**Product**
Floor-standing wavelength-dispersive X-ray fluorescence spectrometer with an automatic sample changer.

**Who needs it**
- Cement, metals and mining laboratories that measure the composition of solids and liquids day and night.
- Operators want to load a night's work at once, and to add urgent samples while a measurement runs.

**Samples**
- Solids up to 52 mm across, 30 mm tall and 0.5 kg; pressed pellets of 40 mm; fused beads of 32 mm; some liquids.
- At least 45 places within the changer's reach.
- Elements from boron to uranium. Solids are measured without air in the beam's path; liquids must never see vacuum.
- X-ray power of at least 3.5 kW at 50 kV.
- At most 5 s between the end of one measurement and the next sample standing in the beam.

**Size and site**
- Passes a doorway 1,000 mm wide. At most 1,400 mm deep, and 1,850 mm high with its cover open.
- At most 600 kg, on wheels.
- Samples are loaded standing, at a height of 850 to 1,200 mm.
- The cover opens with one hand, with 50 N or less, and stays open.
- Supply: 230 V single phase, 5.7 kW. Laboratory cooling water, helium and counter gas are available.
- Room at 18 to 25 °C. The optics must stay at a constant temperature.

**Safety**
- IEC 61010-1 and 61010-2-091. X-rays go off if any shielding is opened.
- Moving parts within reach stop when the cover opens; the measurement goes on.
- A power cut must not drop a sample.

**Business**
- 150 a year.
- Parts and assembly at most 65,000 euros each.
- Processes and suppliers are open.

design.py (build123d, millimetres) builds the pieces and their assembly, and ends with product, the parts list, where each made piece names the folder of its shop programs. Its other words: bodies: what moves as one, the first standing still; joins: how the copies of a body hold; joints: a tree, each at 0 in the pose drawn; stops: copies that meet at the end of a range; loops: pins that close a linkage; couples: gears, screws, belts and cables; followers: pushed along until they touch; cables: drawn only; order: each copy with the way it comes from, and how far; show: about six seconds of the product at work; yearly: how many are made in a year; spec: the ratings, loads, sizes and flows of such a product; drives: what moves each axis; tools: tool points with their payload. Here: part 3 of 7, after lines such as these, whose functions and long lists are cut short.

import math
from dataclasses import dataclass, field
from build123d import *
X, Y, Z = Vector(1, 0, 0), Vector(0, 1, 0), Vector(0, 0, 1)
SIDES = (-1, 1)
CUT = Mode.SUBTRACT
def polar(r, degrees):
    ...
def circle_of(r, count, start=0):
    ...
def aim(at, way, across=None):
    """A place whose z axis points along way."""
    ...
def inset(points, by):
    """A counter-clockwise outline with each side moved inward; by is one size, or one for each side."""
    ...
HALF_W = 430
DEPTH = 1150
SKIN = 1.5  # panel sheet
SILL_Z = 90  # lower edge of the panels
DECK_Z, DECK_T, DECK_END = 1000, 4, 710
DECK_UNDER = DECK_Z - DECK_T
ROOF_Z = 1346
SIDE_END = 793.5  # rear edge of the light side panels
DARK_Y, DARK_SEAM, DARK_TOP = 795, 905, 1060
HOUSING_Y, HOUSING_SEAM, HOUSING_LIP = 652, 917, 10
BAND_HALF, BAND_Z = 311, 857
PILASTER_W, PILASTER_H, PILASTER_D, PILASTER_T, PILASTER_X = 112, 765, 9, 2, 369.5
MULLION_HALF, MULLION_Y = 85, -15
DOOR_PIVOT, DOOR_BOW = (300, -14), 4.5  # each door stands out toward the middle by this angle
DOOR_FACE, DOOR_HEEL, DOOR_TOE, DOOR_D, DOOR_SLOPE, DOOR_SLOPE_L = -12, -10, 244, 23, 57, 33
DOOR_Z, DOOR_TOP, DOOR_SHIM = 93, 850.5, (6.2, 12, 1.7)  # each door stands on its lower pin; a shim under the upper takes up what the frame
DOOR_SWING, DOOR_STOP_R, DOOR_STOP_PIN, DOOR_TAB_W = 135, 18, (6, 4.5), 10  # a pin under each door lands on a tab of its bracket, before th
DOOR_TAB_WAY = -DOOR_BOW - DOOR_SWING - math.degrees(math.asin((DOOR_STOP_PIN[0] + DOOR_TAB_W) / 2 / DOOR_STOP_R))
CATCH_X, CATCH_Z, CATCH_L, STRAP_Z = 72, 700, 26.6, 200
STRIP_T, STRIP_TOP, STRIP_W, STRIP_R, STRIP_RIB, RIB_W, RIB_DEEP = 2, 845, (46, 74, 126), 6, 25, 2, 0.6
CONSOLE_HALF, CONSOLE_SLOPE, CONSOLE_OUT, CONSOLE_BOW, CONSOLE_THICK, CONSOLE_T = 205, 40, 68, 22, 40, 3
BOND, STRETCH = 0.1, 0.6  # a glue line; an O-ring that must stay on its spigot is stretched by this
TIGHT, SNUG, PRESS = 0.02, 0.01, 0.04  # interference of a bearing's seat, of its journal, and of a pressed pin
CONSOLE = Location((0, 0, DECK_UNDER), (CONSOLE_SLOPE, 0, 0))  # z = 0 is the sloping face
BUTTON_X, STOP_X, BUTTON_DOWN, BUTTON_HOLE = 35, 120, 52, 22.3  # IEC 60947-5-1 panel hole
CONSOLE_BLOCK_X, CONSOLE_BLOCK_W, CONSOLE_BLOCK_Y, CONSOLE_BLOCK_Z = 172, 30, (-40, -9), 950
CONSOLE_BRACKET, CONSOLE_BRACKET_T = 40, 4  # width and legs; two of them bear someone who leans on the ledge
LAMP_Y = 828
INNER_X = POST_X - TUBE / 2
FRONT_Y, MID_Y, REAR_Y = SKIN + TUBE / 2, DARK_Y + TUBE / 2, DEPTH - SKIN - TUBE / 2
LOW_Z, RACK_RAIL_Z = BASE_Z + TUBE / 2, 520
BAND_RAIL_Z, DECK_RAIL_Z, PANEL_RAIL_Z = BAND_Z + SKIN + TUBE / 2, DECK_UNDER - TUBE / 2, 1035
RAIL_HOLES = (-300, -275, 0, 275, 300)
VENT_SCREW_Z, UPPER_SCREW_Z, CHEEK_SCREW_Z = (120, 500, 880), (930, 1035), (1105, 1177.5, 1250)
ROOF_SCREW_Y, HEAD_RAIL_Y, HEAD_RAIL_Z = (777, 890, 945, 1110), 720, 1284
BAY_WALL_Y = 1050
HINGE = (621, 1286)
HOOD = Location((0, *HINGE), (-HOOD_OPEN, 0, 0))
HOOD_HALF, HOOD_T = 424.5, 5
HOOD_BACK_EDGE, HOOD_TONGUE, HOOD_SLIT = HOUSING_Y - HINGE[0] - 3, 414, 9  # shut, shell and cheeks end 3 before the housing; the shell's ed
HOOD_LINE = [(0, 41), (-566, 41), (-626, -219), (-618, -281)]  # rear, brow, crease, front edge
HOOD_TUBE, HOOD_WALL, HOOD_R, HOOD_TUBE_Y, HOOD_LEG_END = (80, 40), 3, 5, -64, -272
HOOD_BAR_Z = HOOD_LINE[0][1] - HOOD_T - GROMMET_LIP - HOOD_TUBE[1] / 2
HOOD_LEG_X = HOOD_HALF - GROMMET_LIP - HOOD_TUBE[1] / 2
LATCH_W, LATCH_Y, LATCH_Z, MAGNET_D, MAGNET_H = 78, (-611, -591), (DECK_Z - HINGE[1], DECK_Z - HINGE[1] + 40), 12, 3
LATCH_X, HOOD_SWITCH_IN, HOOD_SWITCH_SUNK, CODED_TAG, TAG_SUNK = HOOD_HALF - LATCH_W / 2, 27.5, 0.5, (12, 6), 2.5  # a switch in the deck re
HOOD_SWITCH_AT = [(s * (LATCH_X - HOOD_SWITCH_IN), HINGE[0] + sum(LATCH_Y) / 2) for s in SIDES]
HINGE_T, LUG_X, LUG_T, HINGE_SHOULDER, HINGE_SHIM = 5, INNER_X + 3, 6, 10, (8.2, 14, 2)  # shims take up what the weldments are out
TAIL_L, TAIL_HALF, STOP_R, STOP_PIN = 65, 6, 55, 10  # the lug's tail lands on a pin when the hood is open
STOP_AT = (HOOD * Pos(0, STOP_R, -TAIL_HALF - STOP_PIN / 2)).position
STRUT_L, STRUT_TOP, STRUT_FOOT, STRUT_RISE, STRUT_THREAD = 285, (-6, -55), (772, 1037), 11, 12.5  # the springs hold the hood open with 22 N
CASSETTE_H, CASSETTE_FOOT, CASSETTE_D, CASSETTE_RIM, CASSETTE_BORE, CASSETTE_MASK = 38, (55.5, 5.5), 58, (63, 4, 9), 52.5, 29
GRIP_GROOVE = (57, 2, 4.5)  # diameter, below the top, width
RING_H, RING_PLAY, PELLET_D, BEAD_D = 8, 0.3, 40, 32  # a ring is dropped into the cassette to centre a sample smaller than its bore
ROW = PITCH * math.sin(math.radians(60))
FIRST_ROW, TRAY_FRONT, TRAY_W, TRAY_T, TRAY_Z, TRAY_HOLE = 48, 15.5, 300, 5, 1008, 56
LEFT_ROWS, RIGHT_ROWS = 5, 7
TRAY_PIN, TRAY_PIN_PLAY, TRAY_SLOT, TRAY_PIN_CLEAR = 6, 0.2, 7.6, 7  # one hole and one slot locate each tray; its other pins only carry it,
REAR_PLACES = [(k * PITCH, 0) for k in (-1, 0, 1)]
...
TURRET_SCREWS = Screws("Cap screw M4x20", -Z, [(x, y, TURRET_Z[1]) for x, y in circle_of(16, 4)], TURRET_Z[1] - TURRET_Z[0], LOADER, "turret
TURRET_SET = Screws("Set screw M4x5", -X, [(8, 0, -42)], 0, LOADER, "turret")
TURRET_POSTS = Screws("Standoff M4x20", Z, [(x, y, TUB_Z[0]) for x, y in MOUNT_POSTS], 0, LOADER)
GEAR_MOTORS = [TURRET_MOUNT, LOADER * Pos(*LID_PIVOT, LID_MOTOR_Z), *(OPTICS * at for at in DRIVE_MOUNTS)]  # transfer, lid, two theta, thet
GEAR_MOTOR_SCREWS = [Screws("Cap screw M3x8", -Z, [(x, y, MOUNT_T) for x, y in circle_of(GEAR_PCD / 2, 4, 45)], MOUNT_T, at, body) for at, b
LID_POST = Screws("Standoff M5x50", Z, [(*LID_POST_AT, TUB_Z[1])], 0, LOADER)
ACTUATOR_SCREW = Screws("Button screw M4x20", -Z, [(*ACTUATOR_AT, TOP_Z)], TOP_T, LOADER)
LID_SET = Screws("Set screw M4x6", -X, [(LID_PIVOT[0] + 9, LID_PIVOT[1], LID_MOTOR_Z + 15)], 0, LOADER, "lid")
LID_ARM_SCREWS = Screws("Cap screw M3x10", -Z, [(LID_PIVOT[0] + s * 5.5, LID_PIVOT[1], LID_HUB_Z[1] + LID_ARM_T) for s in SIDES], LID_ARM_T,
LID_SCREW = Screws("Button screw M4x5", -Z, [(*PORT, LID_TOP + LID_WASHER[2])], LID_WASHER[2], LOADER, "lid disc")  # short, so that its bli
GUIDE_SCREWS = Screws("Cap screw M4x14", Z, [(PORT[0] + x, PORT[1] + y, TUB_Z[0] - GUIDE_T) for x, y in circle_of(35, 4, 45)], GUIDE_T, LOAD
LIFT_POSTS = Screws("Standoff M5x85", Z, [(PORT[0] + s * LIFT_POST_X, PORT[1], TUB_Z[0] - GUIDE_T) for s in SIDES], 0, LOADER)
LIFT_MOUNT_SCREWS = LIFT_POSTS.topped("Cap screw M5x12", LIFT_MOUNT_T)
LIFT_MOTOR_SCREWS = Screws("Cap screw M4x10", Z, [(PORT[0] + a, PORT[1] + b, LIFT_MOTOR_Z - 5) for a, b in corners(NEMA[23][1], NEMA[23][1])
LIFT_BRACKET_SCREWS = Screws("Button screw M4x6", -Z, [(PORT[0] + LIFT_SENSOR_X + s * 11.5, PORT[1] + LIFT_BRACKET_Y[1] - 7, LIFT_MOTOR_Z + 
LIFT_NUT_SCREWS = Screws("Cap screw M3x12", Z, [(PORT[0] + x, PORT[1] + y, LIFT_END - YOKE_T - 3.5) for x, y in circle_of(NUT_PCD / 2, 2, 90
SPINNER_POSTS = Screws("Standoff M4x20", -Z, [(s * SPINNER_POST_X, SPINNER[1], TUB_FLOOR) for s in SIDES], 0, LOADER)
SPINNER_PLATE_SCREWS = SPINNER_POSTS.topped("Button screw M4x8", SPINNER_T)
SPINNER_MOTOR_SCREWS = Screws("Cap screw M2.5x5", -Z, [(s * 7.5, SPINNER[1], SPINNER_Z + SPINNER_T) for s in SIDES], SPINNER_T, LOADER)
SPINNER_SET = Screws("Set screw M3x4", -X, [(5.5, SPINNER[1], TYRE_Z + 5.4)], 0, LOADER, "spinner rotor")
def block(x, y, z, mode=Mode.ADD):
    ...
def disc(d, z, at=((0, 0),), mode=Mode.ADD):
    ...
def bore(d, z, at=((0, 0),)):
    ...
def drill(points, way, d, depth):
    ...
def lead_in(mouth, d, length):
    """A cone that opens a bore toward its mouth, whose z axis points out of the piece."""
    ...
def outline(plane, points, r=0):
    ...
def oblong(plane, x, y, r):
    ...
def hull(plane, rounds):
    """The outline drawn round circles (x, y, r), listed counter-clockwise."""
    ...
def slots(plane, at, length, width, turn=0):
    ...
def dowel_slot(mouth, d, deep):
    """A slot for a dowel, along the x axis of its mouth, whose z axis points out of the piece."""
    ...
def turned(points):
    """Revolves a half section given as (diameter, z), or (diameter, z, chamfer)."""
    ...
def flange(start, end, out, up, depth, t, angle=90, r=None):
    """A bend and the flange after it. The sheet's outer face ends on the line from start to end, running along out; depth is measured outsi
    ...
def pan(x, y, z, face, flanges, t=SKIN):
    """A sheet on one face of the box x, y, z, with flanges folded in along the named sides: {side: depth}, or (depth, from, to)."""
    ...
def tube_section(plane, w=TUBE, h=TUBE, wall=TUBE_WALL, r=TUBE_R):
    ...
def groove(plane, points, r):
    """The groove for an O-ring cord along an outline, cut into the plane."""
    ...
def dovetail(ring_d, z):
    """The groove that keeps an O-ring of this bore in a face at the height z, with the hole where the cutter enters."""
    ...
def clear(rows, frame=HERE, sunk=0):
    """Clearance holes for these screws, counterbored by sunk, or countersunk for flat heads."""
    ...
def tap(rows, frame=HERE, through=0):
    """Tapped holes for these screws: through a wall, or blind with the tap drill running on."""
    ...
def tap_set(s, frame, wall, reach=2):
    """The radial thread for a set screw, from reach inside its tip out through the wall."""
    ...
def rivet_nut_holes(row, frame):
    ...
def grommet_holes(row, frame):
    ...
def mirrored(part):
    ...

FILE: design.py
def make_deck():
    ear, line = LUG_X + LUG_T + 1, MANIFOLD_END + OUTLET[3] + 3 * DECK_GAP
    with BuildPart() as deck:
        extrude(outline(Plane.XY.offset(DECK_UNDER), [(-HALF_W, 0), (HALF_W, 0), (HALF_W, SIDE_END), (ear, SIDE_END), (ear, DECK_END), (-ear, DECK_END), (-ear, SIDE_END), (-HALF_W, SIDE_END)], 2), DECK_T)
        through = (DECK_UNDER, DECK_Z)
        bore(TOWER_FLANGE + 2 * DECK_GAP, through, [(TURRET_AT.X + PORT[0], TURRET_AT.Y + PORT[1])])
        extrude(slots(Plane(LOADER * MANIFOLD * Pos(0, 0, DECK_UNDER - TURRET_AT.Z)), [(line / 2, 0)], line, MANIFOLD_W + 2 * DECK_GAP), DECK_T, mode=CUT)  # for the lock's manifold
        bore(LID_HUB + 2 * DECK_GAP, through, [(TURRET_AT.X + LID_PIVOT[0], TURRET_AT.Y + LID_PIVOT[1])])
        bore(GUARD[0], through, HOOD_SWITCH_AT)  # M12 x 1 for the hood's switches
        bore(HOSE_HOLE, through, [HOSE_AT, LEADS_AT])  # for the lock's hose and leads
        bore(TRAY_PIN, through, PIN_AT)
        extrude(slots(Plane.XY.offset(DECK_UNDER), [DECK_SLOT], 40, 12), DECK_T, mode=CUT)
        clear([DECK_SCREWS, SIDE_TOP_SCREWS])
        tap(BOX_POSTS, through=DECK_T)
    return deck.part


def make_bay_floor():
    with BuildPart() as floor:
        pan((1 - INNER_X, INNER_X - 1), (DECK_END + 1, BAY_WALL_Y), (DECK_UNDER, X_PLATE_Z[0] - 2), "-z", {"+y": X_PLATE_Z[0] - 2 - DECK_UNDER})
        extrude(slots(Plane.XY.offset(DECK_UNDER), [CABLE_WAY], *CABLE_WAY_SIZE), SKIN, mode=CUT)
        clear(BAY_SCREWS)
        tap(FLAT_SCREWS[0], through=SKIN)
    return floor.part

def make_front_cover():
    with BuildPart() as cover:
        pan((-HALF_W, HALF_W), (HOUSING_Y, HOUSING_SEAM - 0.5), (DECK_Z, ROOF_Z), "+z", {"-x": ROOF_Z - DECK_Z, "+x": ROOF_Z - DECK_Z, "-y": 14})
        for s in SIDES:
            block((s * (HALF_W - 2), s * HALF_W), (SIDE_END, HOUSING_SEAM), (DECK_Z, DARK_TOP + 1), CUT)
            edge = Vector(s * HALF_W, HOUSING_Y + 2 * SKIN, 0)
            flange(edge + Z * DECK_Z, edge + Z * (ROOF_Z - 16), -Y, X * -s, HOUSING_LIP, SKIN)
        bore(BUTTON_HOLE, (ROOF_Z - SKIN, ROOF_Z), [(0, LAMP_Y)])
        clear(ROOF_SCREWS)
    return cover.part


def make_rear_cover():
    high = ROOF_Z - DARK_TOP - 1
    with BuildPart() as cover:
        pan((-HALF_W, HALF_W), (HOUSING_SEAM + 0.5, DEPTH), (ROOF_Z - high, ROOF_Z), "+z", {"-x": high, "+x": high, "+y": high})
        clear(ROOF_SCREWS)
    return cover.part


def make_head_rail():
    top = ROOF_Z - 3
    with BuildPart() as rail:
        pan(HEAD_RAIL_ENDS, (HEAD_RAIL_Y, HEAD_RAIL_Y + 40), (HEAD_RAIL_Z, top), "-y", {"+z": 20, "-z": 20, "-x": 40, "+x": 40}, 2)
        drill([(x, HEAD_RAIL_Y, HEAD_RAIL_Z + 22) for x in (-155, 155)], Y, 7, 2)
        clear(HEAD_RAIL_SCREWS)
    return rail.part


def make_band():
    with BuildPart() as band:
        pan((-BAND_HALF, BAND_HALF), (0, 36), (BAND_Z, DECK_UNDER), "-y", {"-z": 36})
        extrude(oblong(Plane.XZ, (BUTTON_X - 22, STOP_X + 26), (915, 953), 6), -SKIN, mode=CUT)  # behind the buttons
        drill([(x, FRONT_Y, BAND_Z) for x in RAIL_HOLES], Z, CLEAR[4], SKIN)
        clear(CONSOLE_BRACKET_SCREWS)
    return band.part


def console_body(wall=0.0, back=20.0, below=0.0):
    """The ledge as a solid, in the frame of its sloping face; with wall, the room inside it."""
    slope = math.radians(CONSOLE_SLOPE)
    plans = []
    for z in (-wall, -CONSOLE_THICK - below):
        half, front = CONSOLE_HALF - wall - 0.05 * (z + CONSOLE_THICK), (wall - CONSOLE_OUT) / math.cos(slope) + z * math.tan(slope)
        with BuildSketch(Plane.XY.offset(z)) as plan:
            with BuildLine():
                Polyline((-half, front), (-half, back), (half, back), (half, front))
                ThreePointArc((half, front), (0, front - CONSOLE_BOW / math.cos(slope)), (-half, front))
            make_face()
            fillet(plan.vertices().sort_by(Axis.Y)[:2], 8 - 1.25 * wall)
        plans.append(plan.sketch)
    with BuildPart() as body:
        loft([p.face() for p in plans], ruled=True)
        fillet(body.faces().sort_by(Axis.Z)[-1].edges().filter_by(lambda e: e.center().Y < back - 1), 6 - wall)
    return body.part


def make_console():
    with BuildPart() as console:
        add(console_body())
        add(console_body(CONSOLE_T, 25, 1), mode=CUT)
        split(bisect_by=Plane(CONSOLE.inverse() * aim((0, 0, 0), Y)), keep=Keep.BOTTOM)
        bore(BUTTON_HOLE, (-CONSOLE_T, 0), [(BUTTON_X, -BUTTON_DOWN), (STOP_X, -BUTTON_DOWN)])
    return console.part


def console_block_line():
    top, fall = DECK_UNDER - CONSOLE_T / math.cos(math.radians(CONSOLE_SLOPE)) - CONSOLE_BLOCK_Z, math.tan(math.radians(CONSOLE_SLOPE))
    front, back = CONSOLE_BLOCK_Y
    return [(front, 0), (back, 0), (back, top + back * fall), (front, top + front * fall)]


def make_console_block():
    with BuildPart() as wedge:
        extrude(outline(Plane.YZ, console_block_line()), CONSOLE_BLOCK_W / 2, both=True)
        tap(CONSOLE_SCREWS, Location((CONSOLE_BLOCK_X, 0, CONSOLE_BLOCK_Z)))
    return wedge.part


def make_console_bracket():
    side, foot = CONSOLE_BRACKET, CONSOLE_BLOCK_Z - CONSOLE_BRACKET_T
    with BuildPart() as bracket:
        pan((-side / 2, side / 2), (-side, 0), (foot, foot + side), "+y", {"-z": side}, CONSOLE_BRACKET_T)
        clear([CONSOLE_BRACKET_SCREWS, CONSOLE_SCREWS], Location((CONSOLE_BLOCK_X, 0, 0)))
    return bracket.part


def pilaster_body(wall=0.0, below=0.0):
    with BuildPart() as body:
        grow = below * math.tan(math.radians(5)) - wall
        extrude(oblong(Plane.XY.offset(-below), (-PILASTER_W / 2 - grow, PILASTER_W / 2 + grow), (-PILASTER_H / 2 - grow, PILASTER_H / 2 + grow), 7 + grow), PILASTER_D - wall + below, taper=5)
        fillet(body.faces().sort_by(Axis.Z)[-1].edges(), 4.5 - wall)
    return body.part


def make_pilaster():
    with BuildPart() as shell:
        add(pilaster_body())
        add(pilaster_body(PILASTER_T, 1), mode=CUT)
    return shell.part


def make_mullion():
    with BuildPart() as mullion:
        pan((-MULLION_HALF, MULLION_HALF), (MULLION_Y, 32), (SILL_Z, BAND_Z), "-y", {"+z": 47, "-z": 47, "-x": 14, "+x": 14})
        drill([(s * CATCH_X, MULLION_Y, DOOR_SWITCH_Z) for s in SIDES], Y, GUARD[0] + 0.3, SKIN)  # for the doors' switches
        clear([MULLION_TOP_SCREW, MULLION_FOOT_SCREWS, CATCH_SCREWS])
    return mullion.part


def make_left_door():
    toe = DOOR_TOE - 2 * SKIN * math.tan(math.radians(DOOR_SLOPE / 2))
    with BuildPart() as door:
        pan((DOOR_HEEL, toe), (DOOR_FACE, DOOR_FACE + DOOR_D), (DOOR_Z, DOOR_TOP), "-y", {"-x": DOOR_D, "+z": DOOR_D, "-z": DOOR_D})
        flange((toe, DOOR_FACE, DOOR_Z + 2 * SKIN), (toe, DOOR_FACE, DOOR_TOP - 2 * SKIN), X, Y, DOOR_SLOPE_L, SKIN, DOOR_SLOPE)
        bore(6.5, (DOOR_Z, DOOR_TOP))
    return door.part


def make_right_door():
    return mirrored(make_left_door())


def make_blue_strip():
    high = STRIP_TOP - DOOR_Z - 2 * SKIN
    with BuildPart() as strip:
        with BuildSketch() as face:
            with BuildLine():
                Polyline((-STRIP_W[2], 0), (0, 0), (0, high), (-STRIP_W[0], high))
                ThreePointArc((-STRIP_W[0], high), (-STRIP_W[1], high / 2), (-STRIP_W[2], 0))
            make_face()
            fillet(face.vertices().sort_by(Axis.Y)[-2:], STRIP_R)
        extrude(amount=STRIP_T)
        with Locations((-STRIP_W[2] / 2, high / 2, STRIP_T)), GridLocations(1, STRIP_RIB, 1, int(high / STRIP_RIB)):
            Box(STRIP_W[2] + 2, RIB_W, 2 * RIB_DEEP, mode=CUT)
    return strip.part


def make_door_bracket():
    back, across = FRONT_Y - DOOR_PIVOT[1], RAIL_HOLES[-2] - DOOR_PIVOT[0]
    with BuildPart() as bracket:
        extrude(hull(Plane.XY, [(0, 0, 9), (0, back, 10), (across, back, 10)]), 3)
        x, y = polar(DOOR_STOP_R / 2, DOOR_TAB_WAY)
        extrude(slots(Plane.XY, [(-x, y)], DOOR_STOP_R + DOOR_TAB_W, DOOR_TAB_W, -DOOR_TAB_WAY), 3)
        bore(CLEAR[4], (0, 3), [(0, back), (across, back)])
        bore(6, (0, 3))
    return bracket.part


def make_door_pin():
    with BuildPart() as pin:
        turned([(0, -3), (6 + PRESS, -3, 0.4), (6 + PRESS, 0), (10, 0), (10, SKIN), (6, SKIN), (6, 10, 0.8), (0, 10)])
    return pin.part


def make_lock_box():
    x, y, z = LOCK_BOX
    with BuildPart() as box:
        pan(x, y, z, "+z", {"-y": z[1] - z[0], "-x": (z[1] - z[0], y[0] + 4, LOCK_BOX_SIDE)}, 2)
        block((x[0], x[0] + 5), (y[0], y[0] + 2), (z[0], z[1] - 5))
        extrude(outline(Plane.XY.offset(z[1]), [(x[0], LOCK_BOX_SIDE), (x[0] + 7, LOCK_BOX_SIDE), (x[0] + 14, y[1] - 40), (x[0] + 54, y[1]), (x[0], y[1])]), -2, mode=CUT)
        clear(BOX_SCREWS)
    return box.part


def make_rack_plate():
    with BuildPart() as plate:
        extrude(oblong(Plane.XY, (-RACK_HALF, RACK_HALF), (RACK_RAIL_Z - 15 - RACK.position.Z, DECK_RAIL_Z + 12 - RACK.position.Z), 5), -RACK_T)
        extrude(slots(Plane.XY, [RACK_WINDOW], *RACK_WINDOW_SIZE, 90), -RACK_T, mode=CUT)
        clear(RACK_SCREWS, RACK)
        tap([RACK_UNIT_SCREWS, CARD_POSTS], RACK, RACK_T)
    return plate.part


def make_axis_card():
    with BuildPart() as card:
        with BuildSketch():
            Rectangle(*CARD)  # Eurocard
        extrude(amount=CARD_T)
        bore(3.2, (0, CARD_T), CARD_HOLES)
    return card.part


# ---------------------------------------------------------------- hood
def make_hood_shell():
    top = HOOD_LINE[0][1]
    line = [Vector(HOOD_BACK_EDGE, top)] + [Vector(*p) for p in HOOD_LINE[1:]]
    inner = inset(HOOD_LINE, HOOD_T)
    front = line[3] + (line[3] - line[2]).normalized().rotate(Axis.Z, 90) * HOOD_T
    with BuildPart() as shell:
        with BuildSketch(Plane.YZ) as section:
            with BuildLine():
                FilletPolyline(line, radius=2 * HOOD_T)
                FilletPolyline([line[0] - Y * HOOD_T, inner[1], inner[2], front], radius=HOOD_T)
                Line(line[0], line[0] - Y * HOOD_T)
                Line(line[3], front)
            make_face()
        extrude(amount=HOOD_HALF, both=True)
        for s in SIDES:  # notches for the housing's lips and the hinge plates
            extrude(oblong(Plane.XY.offset(top), sorted((s * HOOD_TONGUE, s * (HOOD_HALF + 5))), (0, 2 * HOOD_BACK_EDGE), 3), -HOOD_T, mode=CUT)
            extrude(slots(Plane.XY.offset(top), [(s * (INNER_X - HINGE_T / 2), HOOD_BACK_EDGE)], 2 * HOOD_BACK_EDGE, HOOD_SLIT, 90), -HOOD_T, mode=CUT)
        grommet_holes(SHELL_SCREWS, HOOD)
        clear(HANDLE_SCREWS, HOOD)
    return shell.part


def make_hood_cheek():
    with BuildPart() as cheek:
        with BuildSketch(Plane.YZ) as plate:
            Polygon((5, HOOD_LINE[0][1]), *HOOD_LINE[1:], (HOOD_BACK_EDGE, HOOD_LINE[3][1]), (HOOD_BACK_EDGE, 10), align=None)
            fillet(plate.vertices().filter_by(lambda v: v.X < -1 and v.Y > HOOD_LINE[3][1] + 1), 2 * HOOD_T)
            fillet(plate.vertices().filter_by(lambda v: v.X > -1 or v.Y < HOOD_LINE[3][1] + 1), 3)
        extrude(amount=HOOD_T)
        grommet_holes(CHEEK_SCREWS[1], HOOD * Pos(HOOD_HALF, 0, 0))
    return cheek.part


def make_latch_block():
    with BuildPart() as latch:
        block((-LATCH_W / 2, LATCH_W / 2), LATCH_Y, LATCH_Z)
        bore(MAGNET_D + 0.1, (LATCH_Z[0], LATCH_Z[0] + MAGNET_H), [(0, sum(LATCH_Y) / 2)])
        bore(CODED_TAG[0] + 0.1, (LATCH_Z[0], LATCH_Z[0] + TAG_SUNK + CODED_TAG[1]), [(-HOOD_SWITCH_IN, sum(LATCH_Y) / 2)])
    return latch.part


def make_hood_bar():
    with BuildPart() as bar:
        extrude(tube_section(Plane.YZ, *HOOD_TUBE, HOOD_WALL, HOOD_R), HOOD_HALF, both=True)
        for s in SIDES:
            split(bisect_by=Plane(origin=(s * HOOD_LEG_X, 0, 0), z_dir=(s, 0, -1)), keep=Keep.BOTTOM)
        rivet_nut_holes(SHELL_SCREWS, HOOD * Pos(0, HOOD_TUBE_Y, HOOD_BAR_Z))
    return bar.part


def make_hood_leg():
    with BuildPart() as leg:
        extrude(tube_section(Plane.XY.offset(HOOD_LEG_END - HOOD_BAR_Z), *HOOD_TUBE[::-1], HOOD_WALL, HOOD_R), HOOD_BAR_Z + HOOD_TUBE[1] / 2 - HOOD_LEG_END)
        split(bisect_by=Plane(origin=(0, 0, 0), z_dir=(1, 0, -1)), keep=Keep.TOP)
        rivet_nut_holes(CHEEK_SCREWS[1], HOOD * Pos(HOOD_LEG_X, HOOD_TUBE_Y, HOOD_BAR_Z))
    return leg.part


def make_hood_lug():
    root = HOOD_TUBE_Y + HOOD_TUBE[0] / 2
    with BuildPart() as lug:
        extrude(outline(Plane.YZ, [(root, -68), (4, -68), (4, -16), (45, -TAIL_HALF), (TAIL_L, -TAIL_HALF), (TAIL_L, TAIL_HALF), (45, TAIL_HALF), (5, 12), (root, 12)], 2), LUG_T)
        drill([(0, 0, 0), (0, *STRUT_TOP)], X, 6, LUG_T)
    return lug.part


def make_hinge_plate():
    with BuildPart() as plate:
        extrude(outline(Plane.YZ, [(-13, -11), (28, -57), (50, -57), (72, -20), (72, 18), (92, 25), (92, 50), (36, 50), (36, 25), (24, 14), (-13, 14)], 4), HINGE_T)
        drill([(0, 0, 0)], X, 10, HINGE_T)
        drill([STOP_AT - (0, *HINGE)], X, STOP_PIN, HINGE_T)
    return plate.part


# ---------------------------------------------------------------- magazine
def tray(x, y, places, pins):
    """The first pin locates it; the second stands straight behind the first, in a slot."""
    with BuildPart() as plate:
        with BuildSketch():
            add(oblong(Plane.XY, x, y, 4))
            with Locations(*places):
                Circle(TRAY_HOLE / 2, mode=CUT)
            with Locations(pins[0]):
                Circle((TRAY_PIN + TRAY_PIN_PLAY) / 2, mode=CUT)
            with Locations(pins[1]):
                SlotOverall(TRAY_SLOT, TRAY_PIN + TRAY_PIN_PLAY, 90, mode=CUT)
            with Locations(*pins[2:]):
                Circle(TRAY_PIN_CLEAR / 2, mode=CUT)
        extrude(amount=TRAY_T)
    return plate.part


def long_tray(rows):
    edge = FIRST_ROW - TRAY_FRONT
    return tray((-TRAY_W / 2, TRAY_W / 2 + 2), (-edge, (rows - 1) * ROW + edge + 3), [place_of(r, c) for r in range(rows) for c in range(4)], tray_pins(rows))


def make_left_tray():
    return long_tray(LEFT_ROWS)


def make_right_tray():
    return long_tray(RIGHT_ROWS)


def make_rear_tray():
    return tray((-102, 102), (-40, 66), REAR_PLACES, REAR_PINS)


def make_tray_pin():
    rise = TRAY_Z - DECK_Z
    with BuildPart() as pin:
        turned([(0, -DECK_T), (TRAY_PIN + PRESS, -DECK_T, 0.4), (TRAY_PIN + PRESS, 0), (10, 0), (10, rise), (TRAY_PIN, rise), (TRAY_PIN, rise + TRAY_T, 1), (0, rise + TRAY_T)])
    return pin.part


def make_cassette():
    (foot, foot_h), (rim, rim_h, flare), (grip, below, wide), top = CASSETTE_FOOT, CASSETTE_RIM, GRIP_GROOVE, CASSETTE_H
    with BuildPart() as cassette:
        turned([(CASSETTE_MASK, 0), (foot, 0, 1), (foot, foot_h), (CASSETTE_D, foot_h), (CASSETTE_D, top - flare), (rim, top - rim_h), (rim, top, 0.5), (CASSETTE_BORE, top, 0.5), (CASSETTE_BORE, top - below), (grip, top - below), (grip, top - below - wide), (CASSETTE_BORE, top - below - wide), (CASSETTE_BORE, 1), (CASSETTE_MASK, 1)])
    return cassette.part


def centring_ring(sample):
    inner, outer = sample + RING_PLAY, CASSETTE_BORE - RING_PLAY
    with BuildPart() as ring_:
        turned([(inner, 0), (outer, 0, 0.5), (outer, RING_H, 0.5), (inner, RING_H, 1.5)])
    return ring_.part


def make_pellet_ring():
    return centring_ring(PELLET_D)


def make_bead_ring():
    return centring_ring(BEAD_D)


# ---------------------------------------------------------------- changer
def make_x_cheek():
    with BuildPart() as cheek:
        extrude(oblong(Plane.YZ, (DARK_Y + 8, REAR_Y + 12), X_PLATE_Z, 4), CHEEK_T)
        extrude(slots(Plane.YZ, [(y, z) for y in (MID_Y, REAR_Y) for z in CHEEK_SCREW_Z], CHEEK_SLOT, CLEAR[4], 90), CHEEK_T, mode=CUT)
        clear(X_END_SCREWS[1], Location((X_HALF, 0, 0)))
        drill([(0, *X_STOP)], X, 4, CHEEK_T)  # M4 for the buffer
    return cheek.part


def make_x_tube():
    side, wall, length = X_TUBE
    with BuildPart() as tube:
        with BuildSketch(Plane.YZ):
            Rectangle(side, side)
            Rectangle(side - 2 * wall, side - 2 * wall, mode=CUT)
        extrude(amount=length / 2, both=True)
        drill([(x, -side / 2, z) for x, z in X_TUBE_HOLES], Y, CLEAR[6], wall)
        drill([(x, side / 2, z) for x, z in X_TUBE_HOLES], -Y, 12, wall)  # for the screws' heads
    return tube.part


def make_x_plate():
    with BuildPart() as plate:
        block(X_ENDS, (X_FACE, X_FACE + X_PLATE_T), X_PLATE_Z)
        drill([(X_MOTOR, X_FACE, X_BELT_Z)], Y, NEMA[23][2] + 0.1, X_PLATE_T)
        drill([(X_HOME[0], X_FACE, X_HOME[1])], Y, 8, X_PLATE_T)  # M8 x 1 for the home sensor
        extrude(slots(Plane.XZ.offset(-X_FACE), [(X_IDLER, X_BELT_Z)], IDLER_SLOT, CLEAR[5]), -X_PLATE_T, mode=CUT)
        tap([X_RAIL_SCREWS, X_MOTOR_SCREWS, X_TUBE_SCREWS], through=X_PLATE_T)
        tap(X_END_SCREWS)
    return plate.part


def make_carriage_plate():
    with BuildPart() as plate:
        extrude(oblong(Plane.XZ.offset(-CARRIAGE_BACK), CARRIAGE_X, CARRIAGE_Z, 4), CARRIAGE_T)
        clear(X_BLOCK_SCREWS, CHANGER, CARRIAGE_T - X_BLOCK_SCREWS.grip)
        clear([BEAM_SCREWS, X_CLAMP_SCREWS], CHANGER)
        tap(CABLE_FOOT_SCREWS, CHANGER)
    return plate.part


def make_clamp_spacer():
    with BuildPart() as spacer:
        block((-CLAMP_L / 2, CLAMP_L / 2), (-14, -2), (-CLAMP_SPACER, 0))
        bore(CLEAR[3], (-CLAMP_SPACER, 0), [(s * 9, -8) for s in SIDES])
    return spacer.part


def beam_line():
    top, left, right = BEAM_TOP - SKIN, BEAM_X[0] + SKIN, BEAM_X[1] - SKIN
    under, boss = top - BEAM_FLANGE, top - BEAM_BOSS - 2
    return [(WEB[0], WEB_Z), (WEB[1], WEB_Z), (WEB[1], under), (right - BEAM_BOSS, under), (right - BEAM_BOSS, boss), (right, boss), (right, top), (left, top), (left, under), (WEB[0], under)]


def make_beam():
    with BuildPart() as beam:
        extrude(outline(Plane.XZ.offset(-BEAM_Y[1]), beam_line(), BEAM_R), BEAM_Y[1] - BEAM_Y[0], dir=-Y)
        web = WEB[1] - WEB[0]
        drill([(WEB[0], Y_MOTOR, Y_BELT_Z)], X, NEMA[23][2] + 0.1, web)
        drill([(WEB[0], *Y_HOME)], X, 8, web)  # M8 x 1 for the home sensor
        drill([(WEB[0], *Y_BUFFER)], X, 4, web)  # M4 for the buffer
        extrude(slots(Plane.YZ.offset(WEB[0]), [(Y_IDLER, Y_BELT_Z)], IDLER_SLOT, CLEAR[5]), web, mode=CUT)
        tap([Y_RAIL_SCREWS, Y_MOTOR_SCREWS], CHANGER, web)
        tap([BEAM_SCREWS, END_SCREWS, BEAM_COVER_SCREWS, CABLE_TRAY_SCREWS], CHANGER)
    return beam.part


def make_beam_cover():
    with BuildPart() as cover:
        pan(BEAM_X, (BEAM_Y[0], BEAM_Y[1] - 1), (BEAM_LIP, BEAM_TOP), "+z", {"-x": BEAM_TOP - BEAM_LIP, "+x": BEAM_TOP - BEAM_LIP})
        clear([BEAM_COVER_SCREWS, CABLE_TRAY_SCREWS], CHANGER)
    return cover.part


def make_end_plate():
    (left, right), (a, b) = BEAM_X, END_STEM
    with BuildPart() as plate:
        extrude(outline(Plane.XZ.offset(-BEAM_Y[0]), [(a, WEB_Z), (b, WEB_Z), (b, BEAM_LIP), (right, BEAM_LIP), (right, BEAM_TOP), (left, BEAM_TOP), (left, BEAM_LIP), (a, BEAM_LIP)], 3), END_T)
        drill([(FRONT_BUFFER_AT[0], BEAM_Y[0], FRONT_BUFFER_AT[1])], -Y, CLEAR[FRONT_BUFFER[2]], END_T)
        clear(END_SCREWS, CHANGER)
    return plate.part


def make_cable_tray():
    x, y, z = CABLE_TRAY
    with BuildPart() as tray_:
        pan(x, y, z, "-z", {"-x": TRAY_LIP, "+x": BEAM_TOP - 4 - z[0], "-y": z[1] - z[0]})
        clear(CABLE_TRAY_SCREWS, CHANGER)
        tap(FLAT_SCREWS[2], CHANGER, SKIN)
    return tray_.part


def make_cable_arm():
    wall, tip = ARM_X[0] + ARM_T, ARM_X[1]
    with BuildPart() as arm:
        pan((PLATE_BACK, wall), ARM_Y, (ARM_UNDER, ARM_TOP), "-z", {"-x": 13.5, "+x": ARM_TOP - 2 * ARM_T - ARM_UNDER}, ARM_T)
        flange((ARM_X[0], ARM_Y[0], ARM_TOP - 2 * ARM_T), (ARM_X[0], ARM_Y[1], ARM_TOP - 2 * ARM_T), Z, X, tip - ARM_X[0], ARM_T)
        clear(ARM_CABLE_SCREWS, CHANGER)
        drill([(ARM_X[0], y, z) for _, y, z in ARM_CABLE_SCREWS.at], X, 4, ARM_T)  # for the key
        tap(FLAT_SCREWS[3], CHANGER, ARM_T)
    return arm.part

def make_cable_foot():
    with BuildPart() as foot:
        extrude(oblong(Plane.XY.offset(CARRIAGE_Z[0]), (FOOT_X - 14, FOOT_X + 14), (FLOOR_LOOP_Y - TOOL.Y - FLAT_CLAMP[0] / 2 - 2, CARRIAGE_BACK), 3), -CABLE_FOOT_T)
        clear(CABLE_FOOT_SCREWS, CHANGER)
        tap(FLAT_SCREWS[1], CHANGER, CABLE_FOOT_T)
    return foot.part


def make_head_plate():
    front, rear, notch = HEAD_Y[0] + HEAD_T, HEAD_Y[1] - HEAD_T, Z_SCREW[1] - 26
    with BuildPart() as plate:
        with BuildSketch(Plane.YZ.offset(PLATE_FACE)) as sketch:
            Polygon((front, PLATE_Z[0]), (rear, PLATE_Z[0]), (rear, Z_MOTOR_Z), (notch, Z_MOTOR_Z), (notch, PLATE_Z[1]), (front, PLATE_Z[1]), align=None)
            fillet(sketch.vertices(), 4.5)
        extrude(amount=PLATE_T)
        clear(Y_BLOCK_SCREWS, CHANGER, PLATE_T - Y_BLOCK_SCREWS.grip)
        clear([Y_CLAMP_SCREWS, Z_MOUNT_SCREWS], CHANGER)
        drill([(PLATE_FACE, *Z_HOME)], X, 5, PLATE_T)  # M5 x 0.5 for the home sensor
        tap([Z_RAIL_SCREWS, ARM_CABLE_SCREWS], CHANGER, PLATE_T)
        tap(HEAD_COVER_SCREWS, CHANGER)
    return plate.part


def make_head_cover():
    front = (HEAD_Y[0], HEAD_Y[0] + HEAD_T)
    with BuildPart() as cover:
        pan(HEAD_X, HEAD_Y, HEAD_Z, "-x", {"-y": HEAD_X[1] - HEAD_X[0], "+y": PLATE_BACK + 1 - HEAD_X[0]}, HEAD_T)
        block((-HEAD_NOTCH, HEAD_NOTCH), front, (HEAD_Z[0], WEB_Z), CUT)  # the gripper rises into this notch
        block((-HEAD_NOTCH, PROBE_TIP[0] + 2.5), front, (WEB_Z, WEB_Z + 13), CUT)  # for the cassette sensor's lead
        for z in HEAD_WINDOW_Z:
            block((PLATE_BACK + 0.5, HEAD_X[1] - 2), front, (z, z + HEAD_WINDOW), CUT)
        block((WEB[0] - 9, HEAD_X[1]), front, (Y_RAIL_Z[0] - 7, Y_RAIL_Z[0] + 7), CUT)
        block((PLATE_BACK, HEAD_X[1]), front, (Y_BELT_Z - 15, HEAD_Z[1]), CUT)
        clear(HEAD_COVER_SCREWS, CHANGER)
    return cover.part


def make_z_mount():
    with BuildPart() as mount:
        block((Z_SCREW[0] - 21, PLATE_FACE), (Z_SCREW[1] - 21, Z_SCREW[1] + 21), (Z_MOTOR_Z - Z_MOUNT_T, Z_MOTOR_Z))
        bore(NEMA[17][2] + 0.1, (Z_MOTOR_Z - Z_MOUNT_T, Z_MOTOR_Z), [Z_SCREW])
        clear(Z_MOTOR_SCREWS, CHANGER)
        tap(Z_MOUNT_SCREWS, CHANGER)
    return mount.part


def make_z_carrier():
    front, rear, tip, foot = Z_RAIL_AT[0] - 12, Z_RAIL_AT[0] + 12, Z_SCREW[1] + 13, GRIPPER_Z[1]
    with BuildPart() as carrier:
        with BuildSketch(Plane.YZ.offset(CARRIER_BACK)) as sketch:
            Polygon((front, foot), (rear, foot), (rear, LUG_Z[0]), (tip, LUG_Z[0]), (tip, LUG_Z[1]), (rear, LUG_Z[1]), (rear, Z_BLOCK_Z + 13), (front, Z_BLOCK_Z + 13), align=None)
            fillet(sketch.vertices().filter_by(lambda v: abs(v.X - rear) < 0.1 and LUG_Z[0] - 1 < v.Y < LUG_Z[1] + 1), 5.5)
        extrude(amount=-21)
        plate = CARRIER_BACK - CARRIER_T
        block((plate - 20, plate), (front, tip), (foot + 12, LUG_Z[0]), CUT)
        block((plate - 20, plate), (front, tip), (LUG_Z[1], Z_BLOCK_Z + 13), CUT)
        block((plate - 20, -GRIPPER_HALF), (front, tip), (foot, foot + 12), CUT)
        bore(10.4, LUG_Z, [Z_SCREW])
        clear(Z_BLOCK_SCREWS, SLIDE, CARRIER_T - Z_BLOCK_SCREWS.grip)
        tap(Z_NUT_SCREWS, SLIDE, LUG_Z[1] - LUG_Z[0])
        tap(GRIPPER_SCREWS, SLIDE)
    return carrier.part


def make_gripper_body():
    under, deep = Plane.XY.offset(GRIPPER_Z[0]), GRIPPER_Z[1] - GRIPPER_ROOF - GRIPPER_Z[0]
    with BuildPart() as body:
        extrude(oblong(under, (-GRIPPER_HALF, GRIPPER_HALF), GRIPPER_Y, 3), GRIPPER_Z[1] - GRIPPER_Z[0])
        extrude(oblong(under, (-JAW_W / 2 - 0.05, JAW_W / 2 + 0.05), (-JAW_GUIDE, JAW_GUIDE), 2.5), deep, mode=CUT)  # the jaws' guide
        extrude(oblong(under, (-5.05, 5.05), (JAW_MOTOR_Y[0] - 2.5, JAW_MOTOR_Y[1] + 2.5), 2.5), deep, mode=CUT)  # the motor's pocket
        extrude(slots(under, [(0, sum(JAW_CHANNEL) / 2)], JAW_CHANNEL[1] - JAW_CHANNEL[0], 5, 90), deep, mode=CUT)  # for screw and lead
        bore(LEAD_HOLE, GRIPPER_Z, [LEAD_AT])
        bore(5, GRIPPER_Z, [PROBE_TIP[:2]])  # M5 x 0.5 for the cassette sensor
        clear(GRIPPER_SCREWS, SLIDE)
        tap(GRIPPER_PLATE_SCREWS, SLIDE)
    return body.part


def make_gripper_plate():
    under = Plane.XY.offset(GRIPPER_Z[0] - GRIPPER_PLATE_T)
    with BuildPart() as plate:
        extrude(oblong(under, (-GRIPPER_HALF - 1, GRIPPER_HALF + 1), (GRIPPER_Y[0], 74), 3), GRIPPER_PLATE_T)
        for s in SIDES:
            extrude(oblong(under, (-JAW_W / 2 - 0.7, JAW_W / 2 + 0.7), sorted((s * 16, s * (JAW_LIP + 0.8))), 0.5), GRIPPER_PLATE_T, mode=CUT)
        extrude(oblong(under, (PROBE_TIP[0] - 2.8, 0), (PROBE_TIP[1] - 2.8, PROBE_TIP[1] + 2.8), 0.5), GRIPPER_PLATE_T, mode=CUT)  # for the cassette sensor
        clear(GRIPPER_PLATE_SCREWS, SLIDE)
    return plate.part


def make_jaw():
    x, top, hook = (-JAW_W / 2, JAW_W / 2), GRIPPER_Z[1] - GRIPPER_ROOF - 0.05, -GRIP_GROOVE[1]
    with BuildPart() as jaw:
        block(x, JAW_Y, (GRIPPER_Z[0] + 0.05, top))
        block(x, (JAW_Y[1] - JAW_FINGER, JAW_Y[1]), (hook, top))
        block(x, (JAW_Y[1] - JAW_FINGER, JAW_LIP), (hook - JAW_LIP_T, hook))
        block(x, (JAW_NUT_Y - JAW_NUT[1] / 2 - 0.05, JAW_NUT_Y + JAW_NUT[1] / 2 + 0.05), (JAW_SCREW_Z - JAW_NUT[0] / 2, top), CUT)
        block((-2.3, 2.3), JAW_Y, (JAW_SCREW_Z - 2.3, top), CUT)
    return jaw.part


# ---------------------------------------------------------------- loader
def window_line(limits, at=(0, 0)):
    (x0, x1), (y0, y1) = limits
    return [(at[0] + x, at[1] + y) for x, y in ((x0, y0), (x1, y0), (x1, y1), (x0, y1))]


def make_tub():
    bottom, top = TUB_Z
    with BuildPart() as tub:
        disc(TUB_D, TUB_Z, [TUB_AT])
        bore(TUB_BORE, (TUB_FLOOR, top), [TUB_AT])
        with BuildSketch(Plane.XY.offset(top)):
            with Locations(TUB_AT):
                Circle(TUB_CORD_R + CORD_GROOVE[0] / 2)
                Circle(TUB_CORD_R - CORD_GROOVE[0] / 2, mode=CUT)
        extrude(amount=-CORD_GROOVE[1], mode=CUT)
        disc(HUB_D, (TUB_FLOOR, HUB_TOP))
        bore(TURRET_BEARING[1] - TIGHT, (HUB_TOP - TURRET_BEARING[2], HUB_TOP))
        bore(ANVIL_BORE, TUB_Z)
        bore(TURRET_SEAL[1], (bottom, SEAL_SHOULDER))
        lead_in(aim((0, 0, bottom), -Z), TURRET_SEAL[1], SEAL_LEAD_IN)
        bore(LIFT_PLATE + 4, (LIFT_TOP - 7, top), [PORT])
        bore(GUIDE_PILOT + 0.05, TUB_Z, [PORT])
        bore(GUIDE_PILOT + SEAL_ROOM[0], (bottom, bottom + SEAL_ROOM[1]), [PORT])
        block((-TUB_D, TUB_D), RELIEF_Y, (bottom, bottom + RELIEF_DEEP), CUT)
        bore(SPINNER_ROOM[0], (SPINNER_Z - SPINNER_ROOM[1], top), [SPINNER])
        bore(INDEX_PIN[0], (TUB_FLOOR - INDEX_SUNK, TUB_FLOOR), INDEX_STOPS)
        extrude(outline(Plane.XY.offset(bottom), window_line(WINDOW, SAMPLE), WINDOW_R), TUB_FLOOR - bottom, mode=CUT)
        groove(Plane(origin=(0, 0, bottom), x_dir=X, z_dir=-Z), [(x, -y) for x, y in window_line(WINDOW_SEAL, SAMPLE)][::-1], CORNER_R)
        bore(RIM_DOWEL[0], (bottom, TUB_FLOOR), [(SAMPLE[0] + x, SAMPLE[1] + y) for x, y in WINDOW_DOWELS[:1]])
        dowel_slot(TUB_SLOT, RIM_DOWEL[0], TUB_FLOOR - bottom)
        clear(TUB_SCREWS, LOADER, TUB_FLOOR - bottom - TUB_SCREWS.grip)
        tap([TOP_SCREWS, TURRET_POSTS, GUIDE_SCREWS, SPINNER_POSTS], LOADER)
    return tub.part


def make_top_plate():
    through = (TUB_Z[1], TOP_Z)
    with BuildPart() as plate:
        extrude(hull(Plane.XY.offset(TUB_Z[1]), [(*TUB_AT, TUB_D / 2), (*ACTUATOR_AT, LID_LOBE), (*LID_POST_AT, LID_LOBE)]), TOP_T)
        bore(TOWER_PILOT, through, [PORT])
        bore(TOWER_PILOT + SEAL_ROOM[0], (TOP_Z - SEAL_ROOM[1], TOP_Z), [PORT])
        bore(LID_BUSH[0] - TIGHT, through, [LID_PIVOT])
        clear([TOP_SCREWS, ACTUATOR_SCREW], LOADER)
        tap(TOWER_SCREWS, LOADER)
        tap(LID_POST, LOADER, TOP_T)
    return plate.part


def make_tower():
    shoulder, wall = POT_Z[1] + POT_STROKE, TOWER_FLAT - PORT_D / 2
    with BuildPart() as tower:
        turned([(POT_FLANGE + 0.6, TUB_Z[1], 1), (TOWER_PILOT - TOWER_PLAY, TUB_Z[1], 0.5), (TOWER_PILOT - TOWER_PLAY, TOP_Z), (TOWER_FLANGE, TOP_Z), (TOWER_FLANGE, TOP_Z + 5, 0.5), (TOWER_D, TOP_Z + 5), (TOWER_D, TOWER_TOP, 0.8), (PORT_D, TOWER_TOP, 0.5), (PORT_D, shoulder), (POT_FLANGE + 0.6, shoulder)])
        dovetail(LID_SEAL, TOWER_TOP)
        for way, d in ((LINE_WAY, LINE_D), (NIPPLE_WAY, 5)):  # the pump line, and M5 for air and helium
            with Locations(Location((0, 0, 0), way)):
                block((TOWER_FLAT, TOWER_D), (-TOWER_D / 2, TOWER_D / 2), (FLAT_FLOOR, TOWER_TOP), CUT)
                drill([(TOWER_FLAT, 0, LINE_Z)], -X, d, wall + 2)
        bore(LID_PIN[0], (LID_STOP.Z - 0.5, TOWER_TOP), [(LID_STOP.X, LID_STOP.Y)])
        clear(TOWER_SCREWS, LOADER * Pos(*PORT))
        tap(MANIFOLD_SCREWS, LOADER * Pos(*PORT))
    return tower.part


def manifold_line():
    (wide, thick), half = MANIFOLD_FLANGE, MANIFOLD_W / 2
    side = [(TOWER_FLAT, wide / 2), (TOWER_FLAT + thick, wide / 2), (TOWER_FLAT + thick, half), (MANIFOLD_END, half)]
    with BuildSketch(Plane.XY.offset(FLAT_FLOOR)) as sketch:
        Polygon(*[(x, -y) for x, y in side], *side[::-1], align=None)
        fillet(sketch.vertices().filter_by(lambda v: abs(v.Y) > half + 1), 1.5)
        fillet(sketch.vertices().filter_by(lambda v: abs(v.Y) < half + 1 and v.X < MANIFOLD_END - 1), 4.5)
    return sketch.sketch


def make_lock_manifold():
    """It carries the lock's pump valve, gauge and outlet, and the lid's switch."""
    with BuildPart() as manifold:
        extrude(manifold_line(), MANIFOLD_TOP - FLAT_FLOOR)
        drill([(TOWER_FLAT, 0, LINE_Z)], X, MANIFOLD_BORE, MANIFOLD_END - TOWER_FLAT)
        with BuildSketch(Plane.YZ.offset(TOWER_FLAT)), Locations((0, LINE_Z)):
            Circle(LINE_SEAL[0] / 2 + LINE_GROOVE[0])
            Circle(LINE_SEAL[0] / 2, mode=CUT)
        extrude(amount=LINE_GROOVE[1], mode=CUT)
        for at, way, d, deep in (((MANIFOLD_END, 0, LINE_Z), -X, OUTLET[0], 11.5), ((VALVE_X, 0, FLAT_FLOOR), Z, 16, 9)):  # M14 x 1.5 and M16 x 1.5
            drill([at], way, d, deep)
            drill([at], way, d - 1.5, deep + 3)
        drill([(LOCK_GAUGE_X, -MANIFOLD_W / 2, LINE_Z)], Y, 5, MANIFOLD_W / 2)  # M5
        clear(MANIFOLD_SCREWS, LOADER * MANIFOLD)
        tap(LID_SWITCH_SCREWS, LOADER * MANIFOLD)
    return manifold.part


def make_turret():
    with BuildPart() as turret:
        disc(TURRET_D, TURRET_Z)
        bore(SEAT_BEARING[1] - TIGHT, (TURRET_Z[1] - SEAT_BEARING[2], TURRET_Z[1]), [PORT, SAMPLE])
        bore(SEAT_BEARING[1] - 6, TURRET_Z, [PORT, SAMPLE])
        bore(TURRET_WINDOW, TURRET_Z, [(s * 105, 0) for s in SIDES])
        bore(TURRET_BEARING[0] + 0.05, TURRET_Z)
        bore(INDEX_PIN[0], TURRET_Z, [(INDEX_R, 0)])
        clear(TURRET_SCREWS, LOADER)
    return turret.part


def make_turret_shaft():
    d, end = TURRET_BEARING[0], -49
    with BuildPart() as shaft:
        turned([(8, end, 0.4), (d + SNUG, end, 1), (d + SNUG, HUB_TOP), (20, HUB_TOP), (20, HUB_TOP + 1), (44, HUB_TOP + 1, 0.5), (44, TURRET_Z[0], 0.5), (d, TURRET_Z[0]), (d, TURRET_Z[0] + 6, 0.8), (0, TURRET_Z[0] + 6), (0, end + 17), (8, end + 17)])
        tap(TURRET_SCREWS, LOADER, TURRET_Z[0] - HUB_TOP - 1)
        tap_set(TURRET_SET, LOADER, 5, 0)
    return shaft.part


def make_seat_ring():
    d, top = SEAT_BEARING[0] + SNUG, TURRET_Z[1]
    with BuildPart() as seat:
        turned([(SEAT_BORE, top - SEAT_BEARING[2]), (d, top - SEAT_BEARING[2], 0.5), (d, top), (76, top), (76, top + 0.5), (SEAT_D, top + 0.5, 0.4), (SEAT_D, SEAT_TOP, 0.4), (SEAT_BORE, SEAT_TOP, 1)])
    return seat.part


def make_pot():
    (bottom, top), inside = POT_Z, CASSETTE_D + 0.6
    with BuildPart() as pot:
        turned([(POT_HOLE, bottom), (POT_D, bottom, 1), (POT_D, SEAT_TOP), (POT_FLANGE, SEAT_TOP, 0.4), (POT_FLANGE, top, 0.4), (inside + 2 * POT_LEAD_IN[0], top), (inside, top - POT_LEAD_IN[1]), (inside, -1), (POT_HOLE, -1)])
        dovetail(POT_SEAL, top)
    return pot.part


def make_lift_rod(grooves=True):
    boss, top = LIFT_BOSS[0], LIFT_TOP + LIFT_BOSS[1]
    with BuildPart() as lift:
        turned([(10.5, LIFT_END, 0.4), (LIFT_ROD - 0.05, LIFT_END, 1), (LIFT_ROD - 0.05, LIFT_TOP - 6), (LIFT_PLATE, LIFT_TOP - 6, 0.5), (LIFT_PLATE, LIFT_TOP, 0.5), (boss, LIFT_TOP), (boss, top, 1), (0, top), (0, LIFT_END + 65), (10.5, LIFT_END + 65)])
        if grooves:
            dovetail(LIFT_SEAL, LIFT_TOP)
            block((-boss, boss), (-LIFT_VENT[0] / 2, LIFT_VENT[0] / 2), (top - LIFT_VENT[1], top), CUT)  # lets the air out from under the sample
        tap(LIFT_NUT_SCREWS, LOADER * Pos(*PORT))
    return lift.part


def make_lift_guide():
    face = TUB_Z[0]
    with BuildPart() as guide:
        turned([(LIFT_ROD, GUIDE_END, 0.5), (40, GUIDE_END, 1), (40, face - GUIDE_T), (GUIDE_D, face - GUIDE_T, 0.5), (GUIDE_D, face), (GUIDE_PILOT, face), (GUIDE_PILOT, face + 5, 0.8), (LIFT_ROD, face + 5, 1), (LIFT_ROD, GUIDE_END + 9), (LIFT_ROD + 4.2, GUIDE_END + 9), (LIFT_ROD + 4.2, GUIDE_END + 5.6), (LIFT_ROD, GUIDE_END + 5.6)])
        clear(GUIDE_SCREWS, LOADER * Pos(*PORT))
        tap(LIFT_POSTS, LOADER * Pos(*PORT), GUIDE_T)
    return guide.part


def make_lift_yoke():
    with BuildPart() as yoke:
        extrude(slots(Plane.XY, [(0, 0)], 2 * LIFT_POST_X + YOKE_W, YOKE_W), YOKE_T)
        extrude(slots(Plane.XY, [(0, SEAL_SWITCH_Y / 2)], 18 - SEAL_SWITCH_Y, 18, 90), YOKE_T)
        bore(SEAL_SWITCH[0] + 0.3, (0, YOKE_T), [(0, SEAL_SWITCH_Y)])
        bore(10.4, (0, YOKE_T), [(s * LIFT_POST_X, 0) for s in (-1, 0, 1)])
        bore(CLEAR[3], (0, YOKE_T), circle_of(NUT_PCD / 2, 2, 90))
    return yoke.part


def make_lift_mount():
    with BuildPart() as mount:
        extrude(oblong(Plane.XY, (-LIFT_POST_X - 9, LIFT_POST_X + 9), (-31, LIFT_BRACKET_Y[1]), 4), LIFT_MOUNT_T)
        bore(NEMA[23][2] + 0.3, (0, LIFT_MOUNT_T))
        clear(LIFT_MOUNT_SCREWS, LOADER * Pos(*PORT, LIFT_MOTOR_Z))
        tap([LIFT_MOTOR_SCREWS, LIFT_BRACKET_SCREWS], LOADER * Pos(*PORT, LIFT_MOTOR_Z), LIFT_MOUNT_T)
    return mount.part


def make_lift_bracket():
    foot, top = LIFT_MOTOR_Z + LIFT_MOUNT_T, YOKE_Z + 12
    with BuildPart() as bracket:
        pan((LIFT_SENSOR_X - 18, LIFT_SENSOR_X + 18), LIFT_BRACKET_Y, (foot, top), "-z", {"-y": top - foot}, SWITCH_T)
        drill([(LIFT_SENSOR_X, LIFT_BRACKET_Y[0], YOKE_Z)], Y, 8.3, SWITCH_T)
        clear(LIFT_BRACKET_SCREWS, LOADER * Pos(*PORT))
    return bracket.part


def make_motor_mount():
    with BuildPart() as mount:
        with BuildSketch():
            RectangleRounded(*MOUNT_SIZE, 4)
            with Locations(*MOUNT_POSTS):
                SlotOverall(7.5, CLEAR[4], 90, mode=CUT)  # the slots set a belt's tension
        extrude(amount=MOUNT_T)
        bore(GEAR_PILOT + 0.2, (0, MOUNT_T))
        clear(GEAR_MOTOR_SCREWS[0], TURRET_MOUNT)
    return mount.part


def make_lid_yoke():
    through = (0, MOUNT_T)
    with BuildPart() as yoke:
        extrude(hull(Plane.XY, [(-LID_SPAN, 0, 12), (0, 0, 20), (LID_SPAN, 0, 12), (0, 0, 20)]), MOUNT_T)
        bore(GEAR_PILOT + 0.2, through)
        bore(10.2, through, [(-LID_SPAN, 0)])  # it slides on its post
        bore(12, through, [(LID_SPAN, 0)])  # M12 x 1 for the actuator
        clear(GEAR_MOTOR_SCREWS[1], GEAR_MOTORS[1])
    return yoke.part


def make_lid_hub():
    bottom, top = LID_HUB_Z
    with BuildPart() as hub:
        turned([(8, bottom, 0.4), (LID_HUB - 0.05, bottom, 0.5), (LID_HUB - 0.05, top, 1), (0, top), (0, bottom + 15), (8, bottom + 15)])
        tap(LID_ARM_SCREWS, LOADER * Pos(*LID_PIVOT))
        tap_set(LID_SET, LOADER * Pos(*LID_PIVOT), 8, 0)
    return hub.part


def make_lid_arm():
    tip, ear = (LID_REACH.X, LID_REACH.Y), LID_EAR.position - LID_PIVOT
    with BuildPart() as arm:
        extrude(hull(Plane.XY, [(0, 0, 12), (*tip, 14)]), LID_ARM_T)
        extrude(hull(Plane.XY, [(*tip, 12), (ear.X, ear.Y, 9)]), LID_ARM_T)
        bore(LID_BOSS + 0.5, (0, LID_ARM_T), [tip])
        clear(LID_ARM_SCREWS, LOADER * Pos(*LID_PIVOT, LID_HUB_Z[1]))
    return arm.part

def make_lid():
    face, back, (hollow, deep) = TOWER_TOP, TOWER_TOP + LID_T, LID_HOLLOW
    with BuildPart() as lid:
        turned([(0, face + deep), (hollow, face + deep), (hollow, face, 0.4), (LID_D, face, 0.4), (LID_D, back, 0.5), (LID_BOSS, back), (LID_BOSS, LID_TOP), (0, LID_TOP)])
        tap(LID_SCREW, LOADER * Pos(*PORT))
    return lid.part


def make_spinner_plate():
    with BuildPart() as plate:
        extrude(slots(Plane.XY, [(0, 0)], 2 * SPINNER_POST_X + 20, 20), SPINNER_T)
        bore(7.2, (0, SPINNER_T))
        clear([SPINNER_PLATE_SCREWS, SPINNER_MOTOR_SCREWS], LOADER * Pos(*SPINNER, SPINNER_Z))
    return plate.part


def make_spinner_wheel():
    rim, root = 2 * WHEEL_R - 2.4, 2 * WHEEL_R - 6 + STRETCH
    with BuildPart() as wheel:
        turned([(4, -2.7), (rim, -2.7), (rim, -1.5), (root, -1.5), (root, 1.5), (rim, 1.5), (rim, 2.7), (12, 2.7), (12, 8, 0.4), (4, 8)])
        tap_set(SPINNER_SET, LOADER * Pos(*SPINNER, TYRE_Z), 5, 8)
    return wheel.part


# ---------------------------------------------------------------- optics
def section_at(y, line):
    lean = (CHAMBER_Y[1] - y) * math.tan(math.radians(CHAMBER_DRAFT))
    return outline(Plane.XZ.offset(-y), inset(line, lean), CORNER_R - lean).face()


def chamber_body(line, y, notch):
    """A solid whose sides lean in from this line at the rim. The notch runs along its top and its sole, as (y, depth below the finished face)."""
    with BuildPart() as body:
        loft([section_at(level, line) for level in y], ruled=True)
        fillet(body.faces().sort_by(Axis.Y)[0].edges(), 6)
        for face, up in ((CHAMBER_TOP, 1), (SOLE_Z + SOLE_T, -1)):
            extrude(outline(Plane.YZ, [(level, face - up * depth) for level, depth in notch]), 2 * ROOM, both=True, mode=CUT)
    return body.part


def hatch_line(beyond):
    """An outline this far outside the hatch's opening: its corners, and their radius."""
    w, h = (size / 2 + beyond for size in HATCH_SIZE)
    return [(-w, -h), (w, -h), (w, h), (-w, h)], HATCH_R + beyond
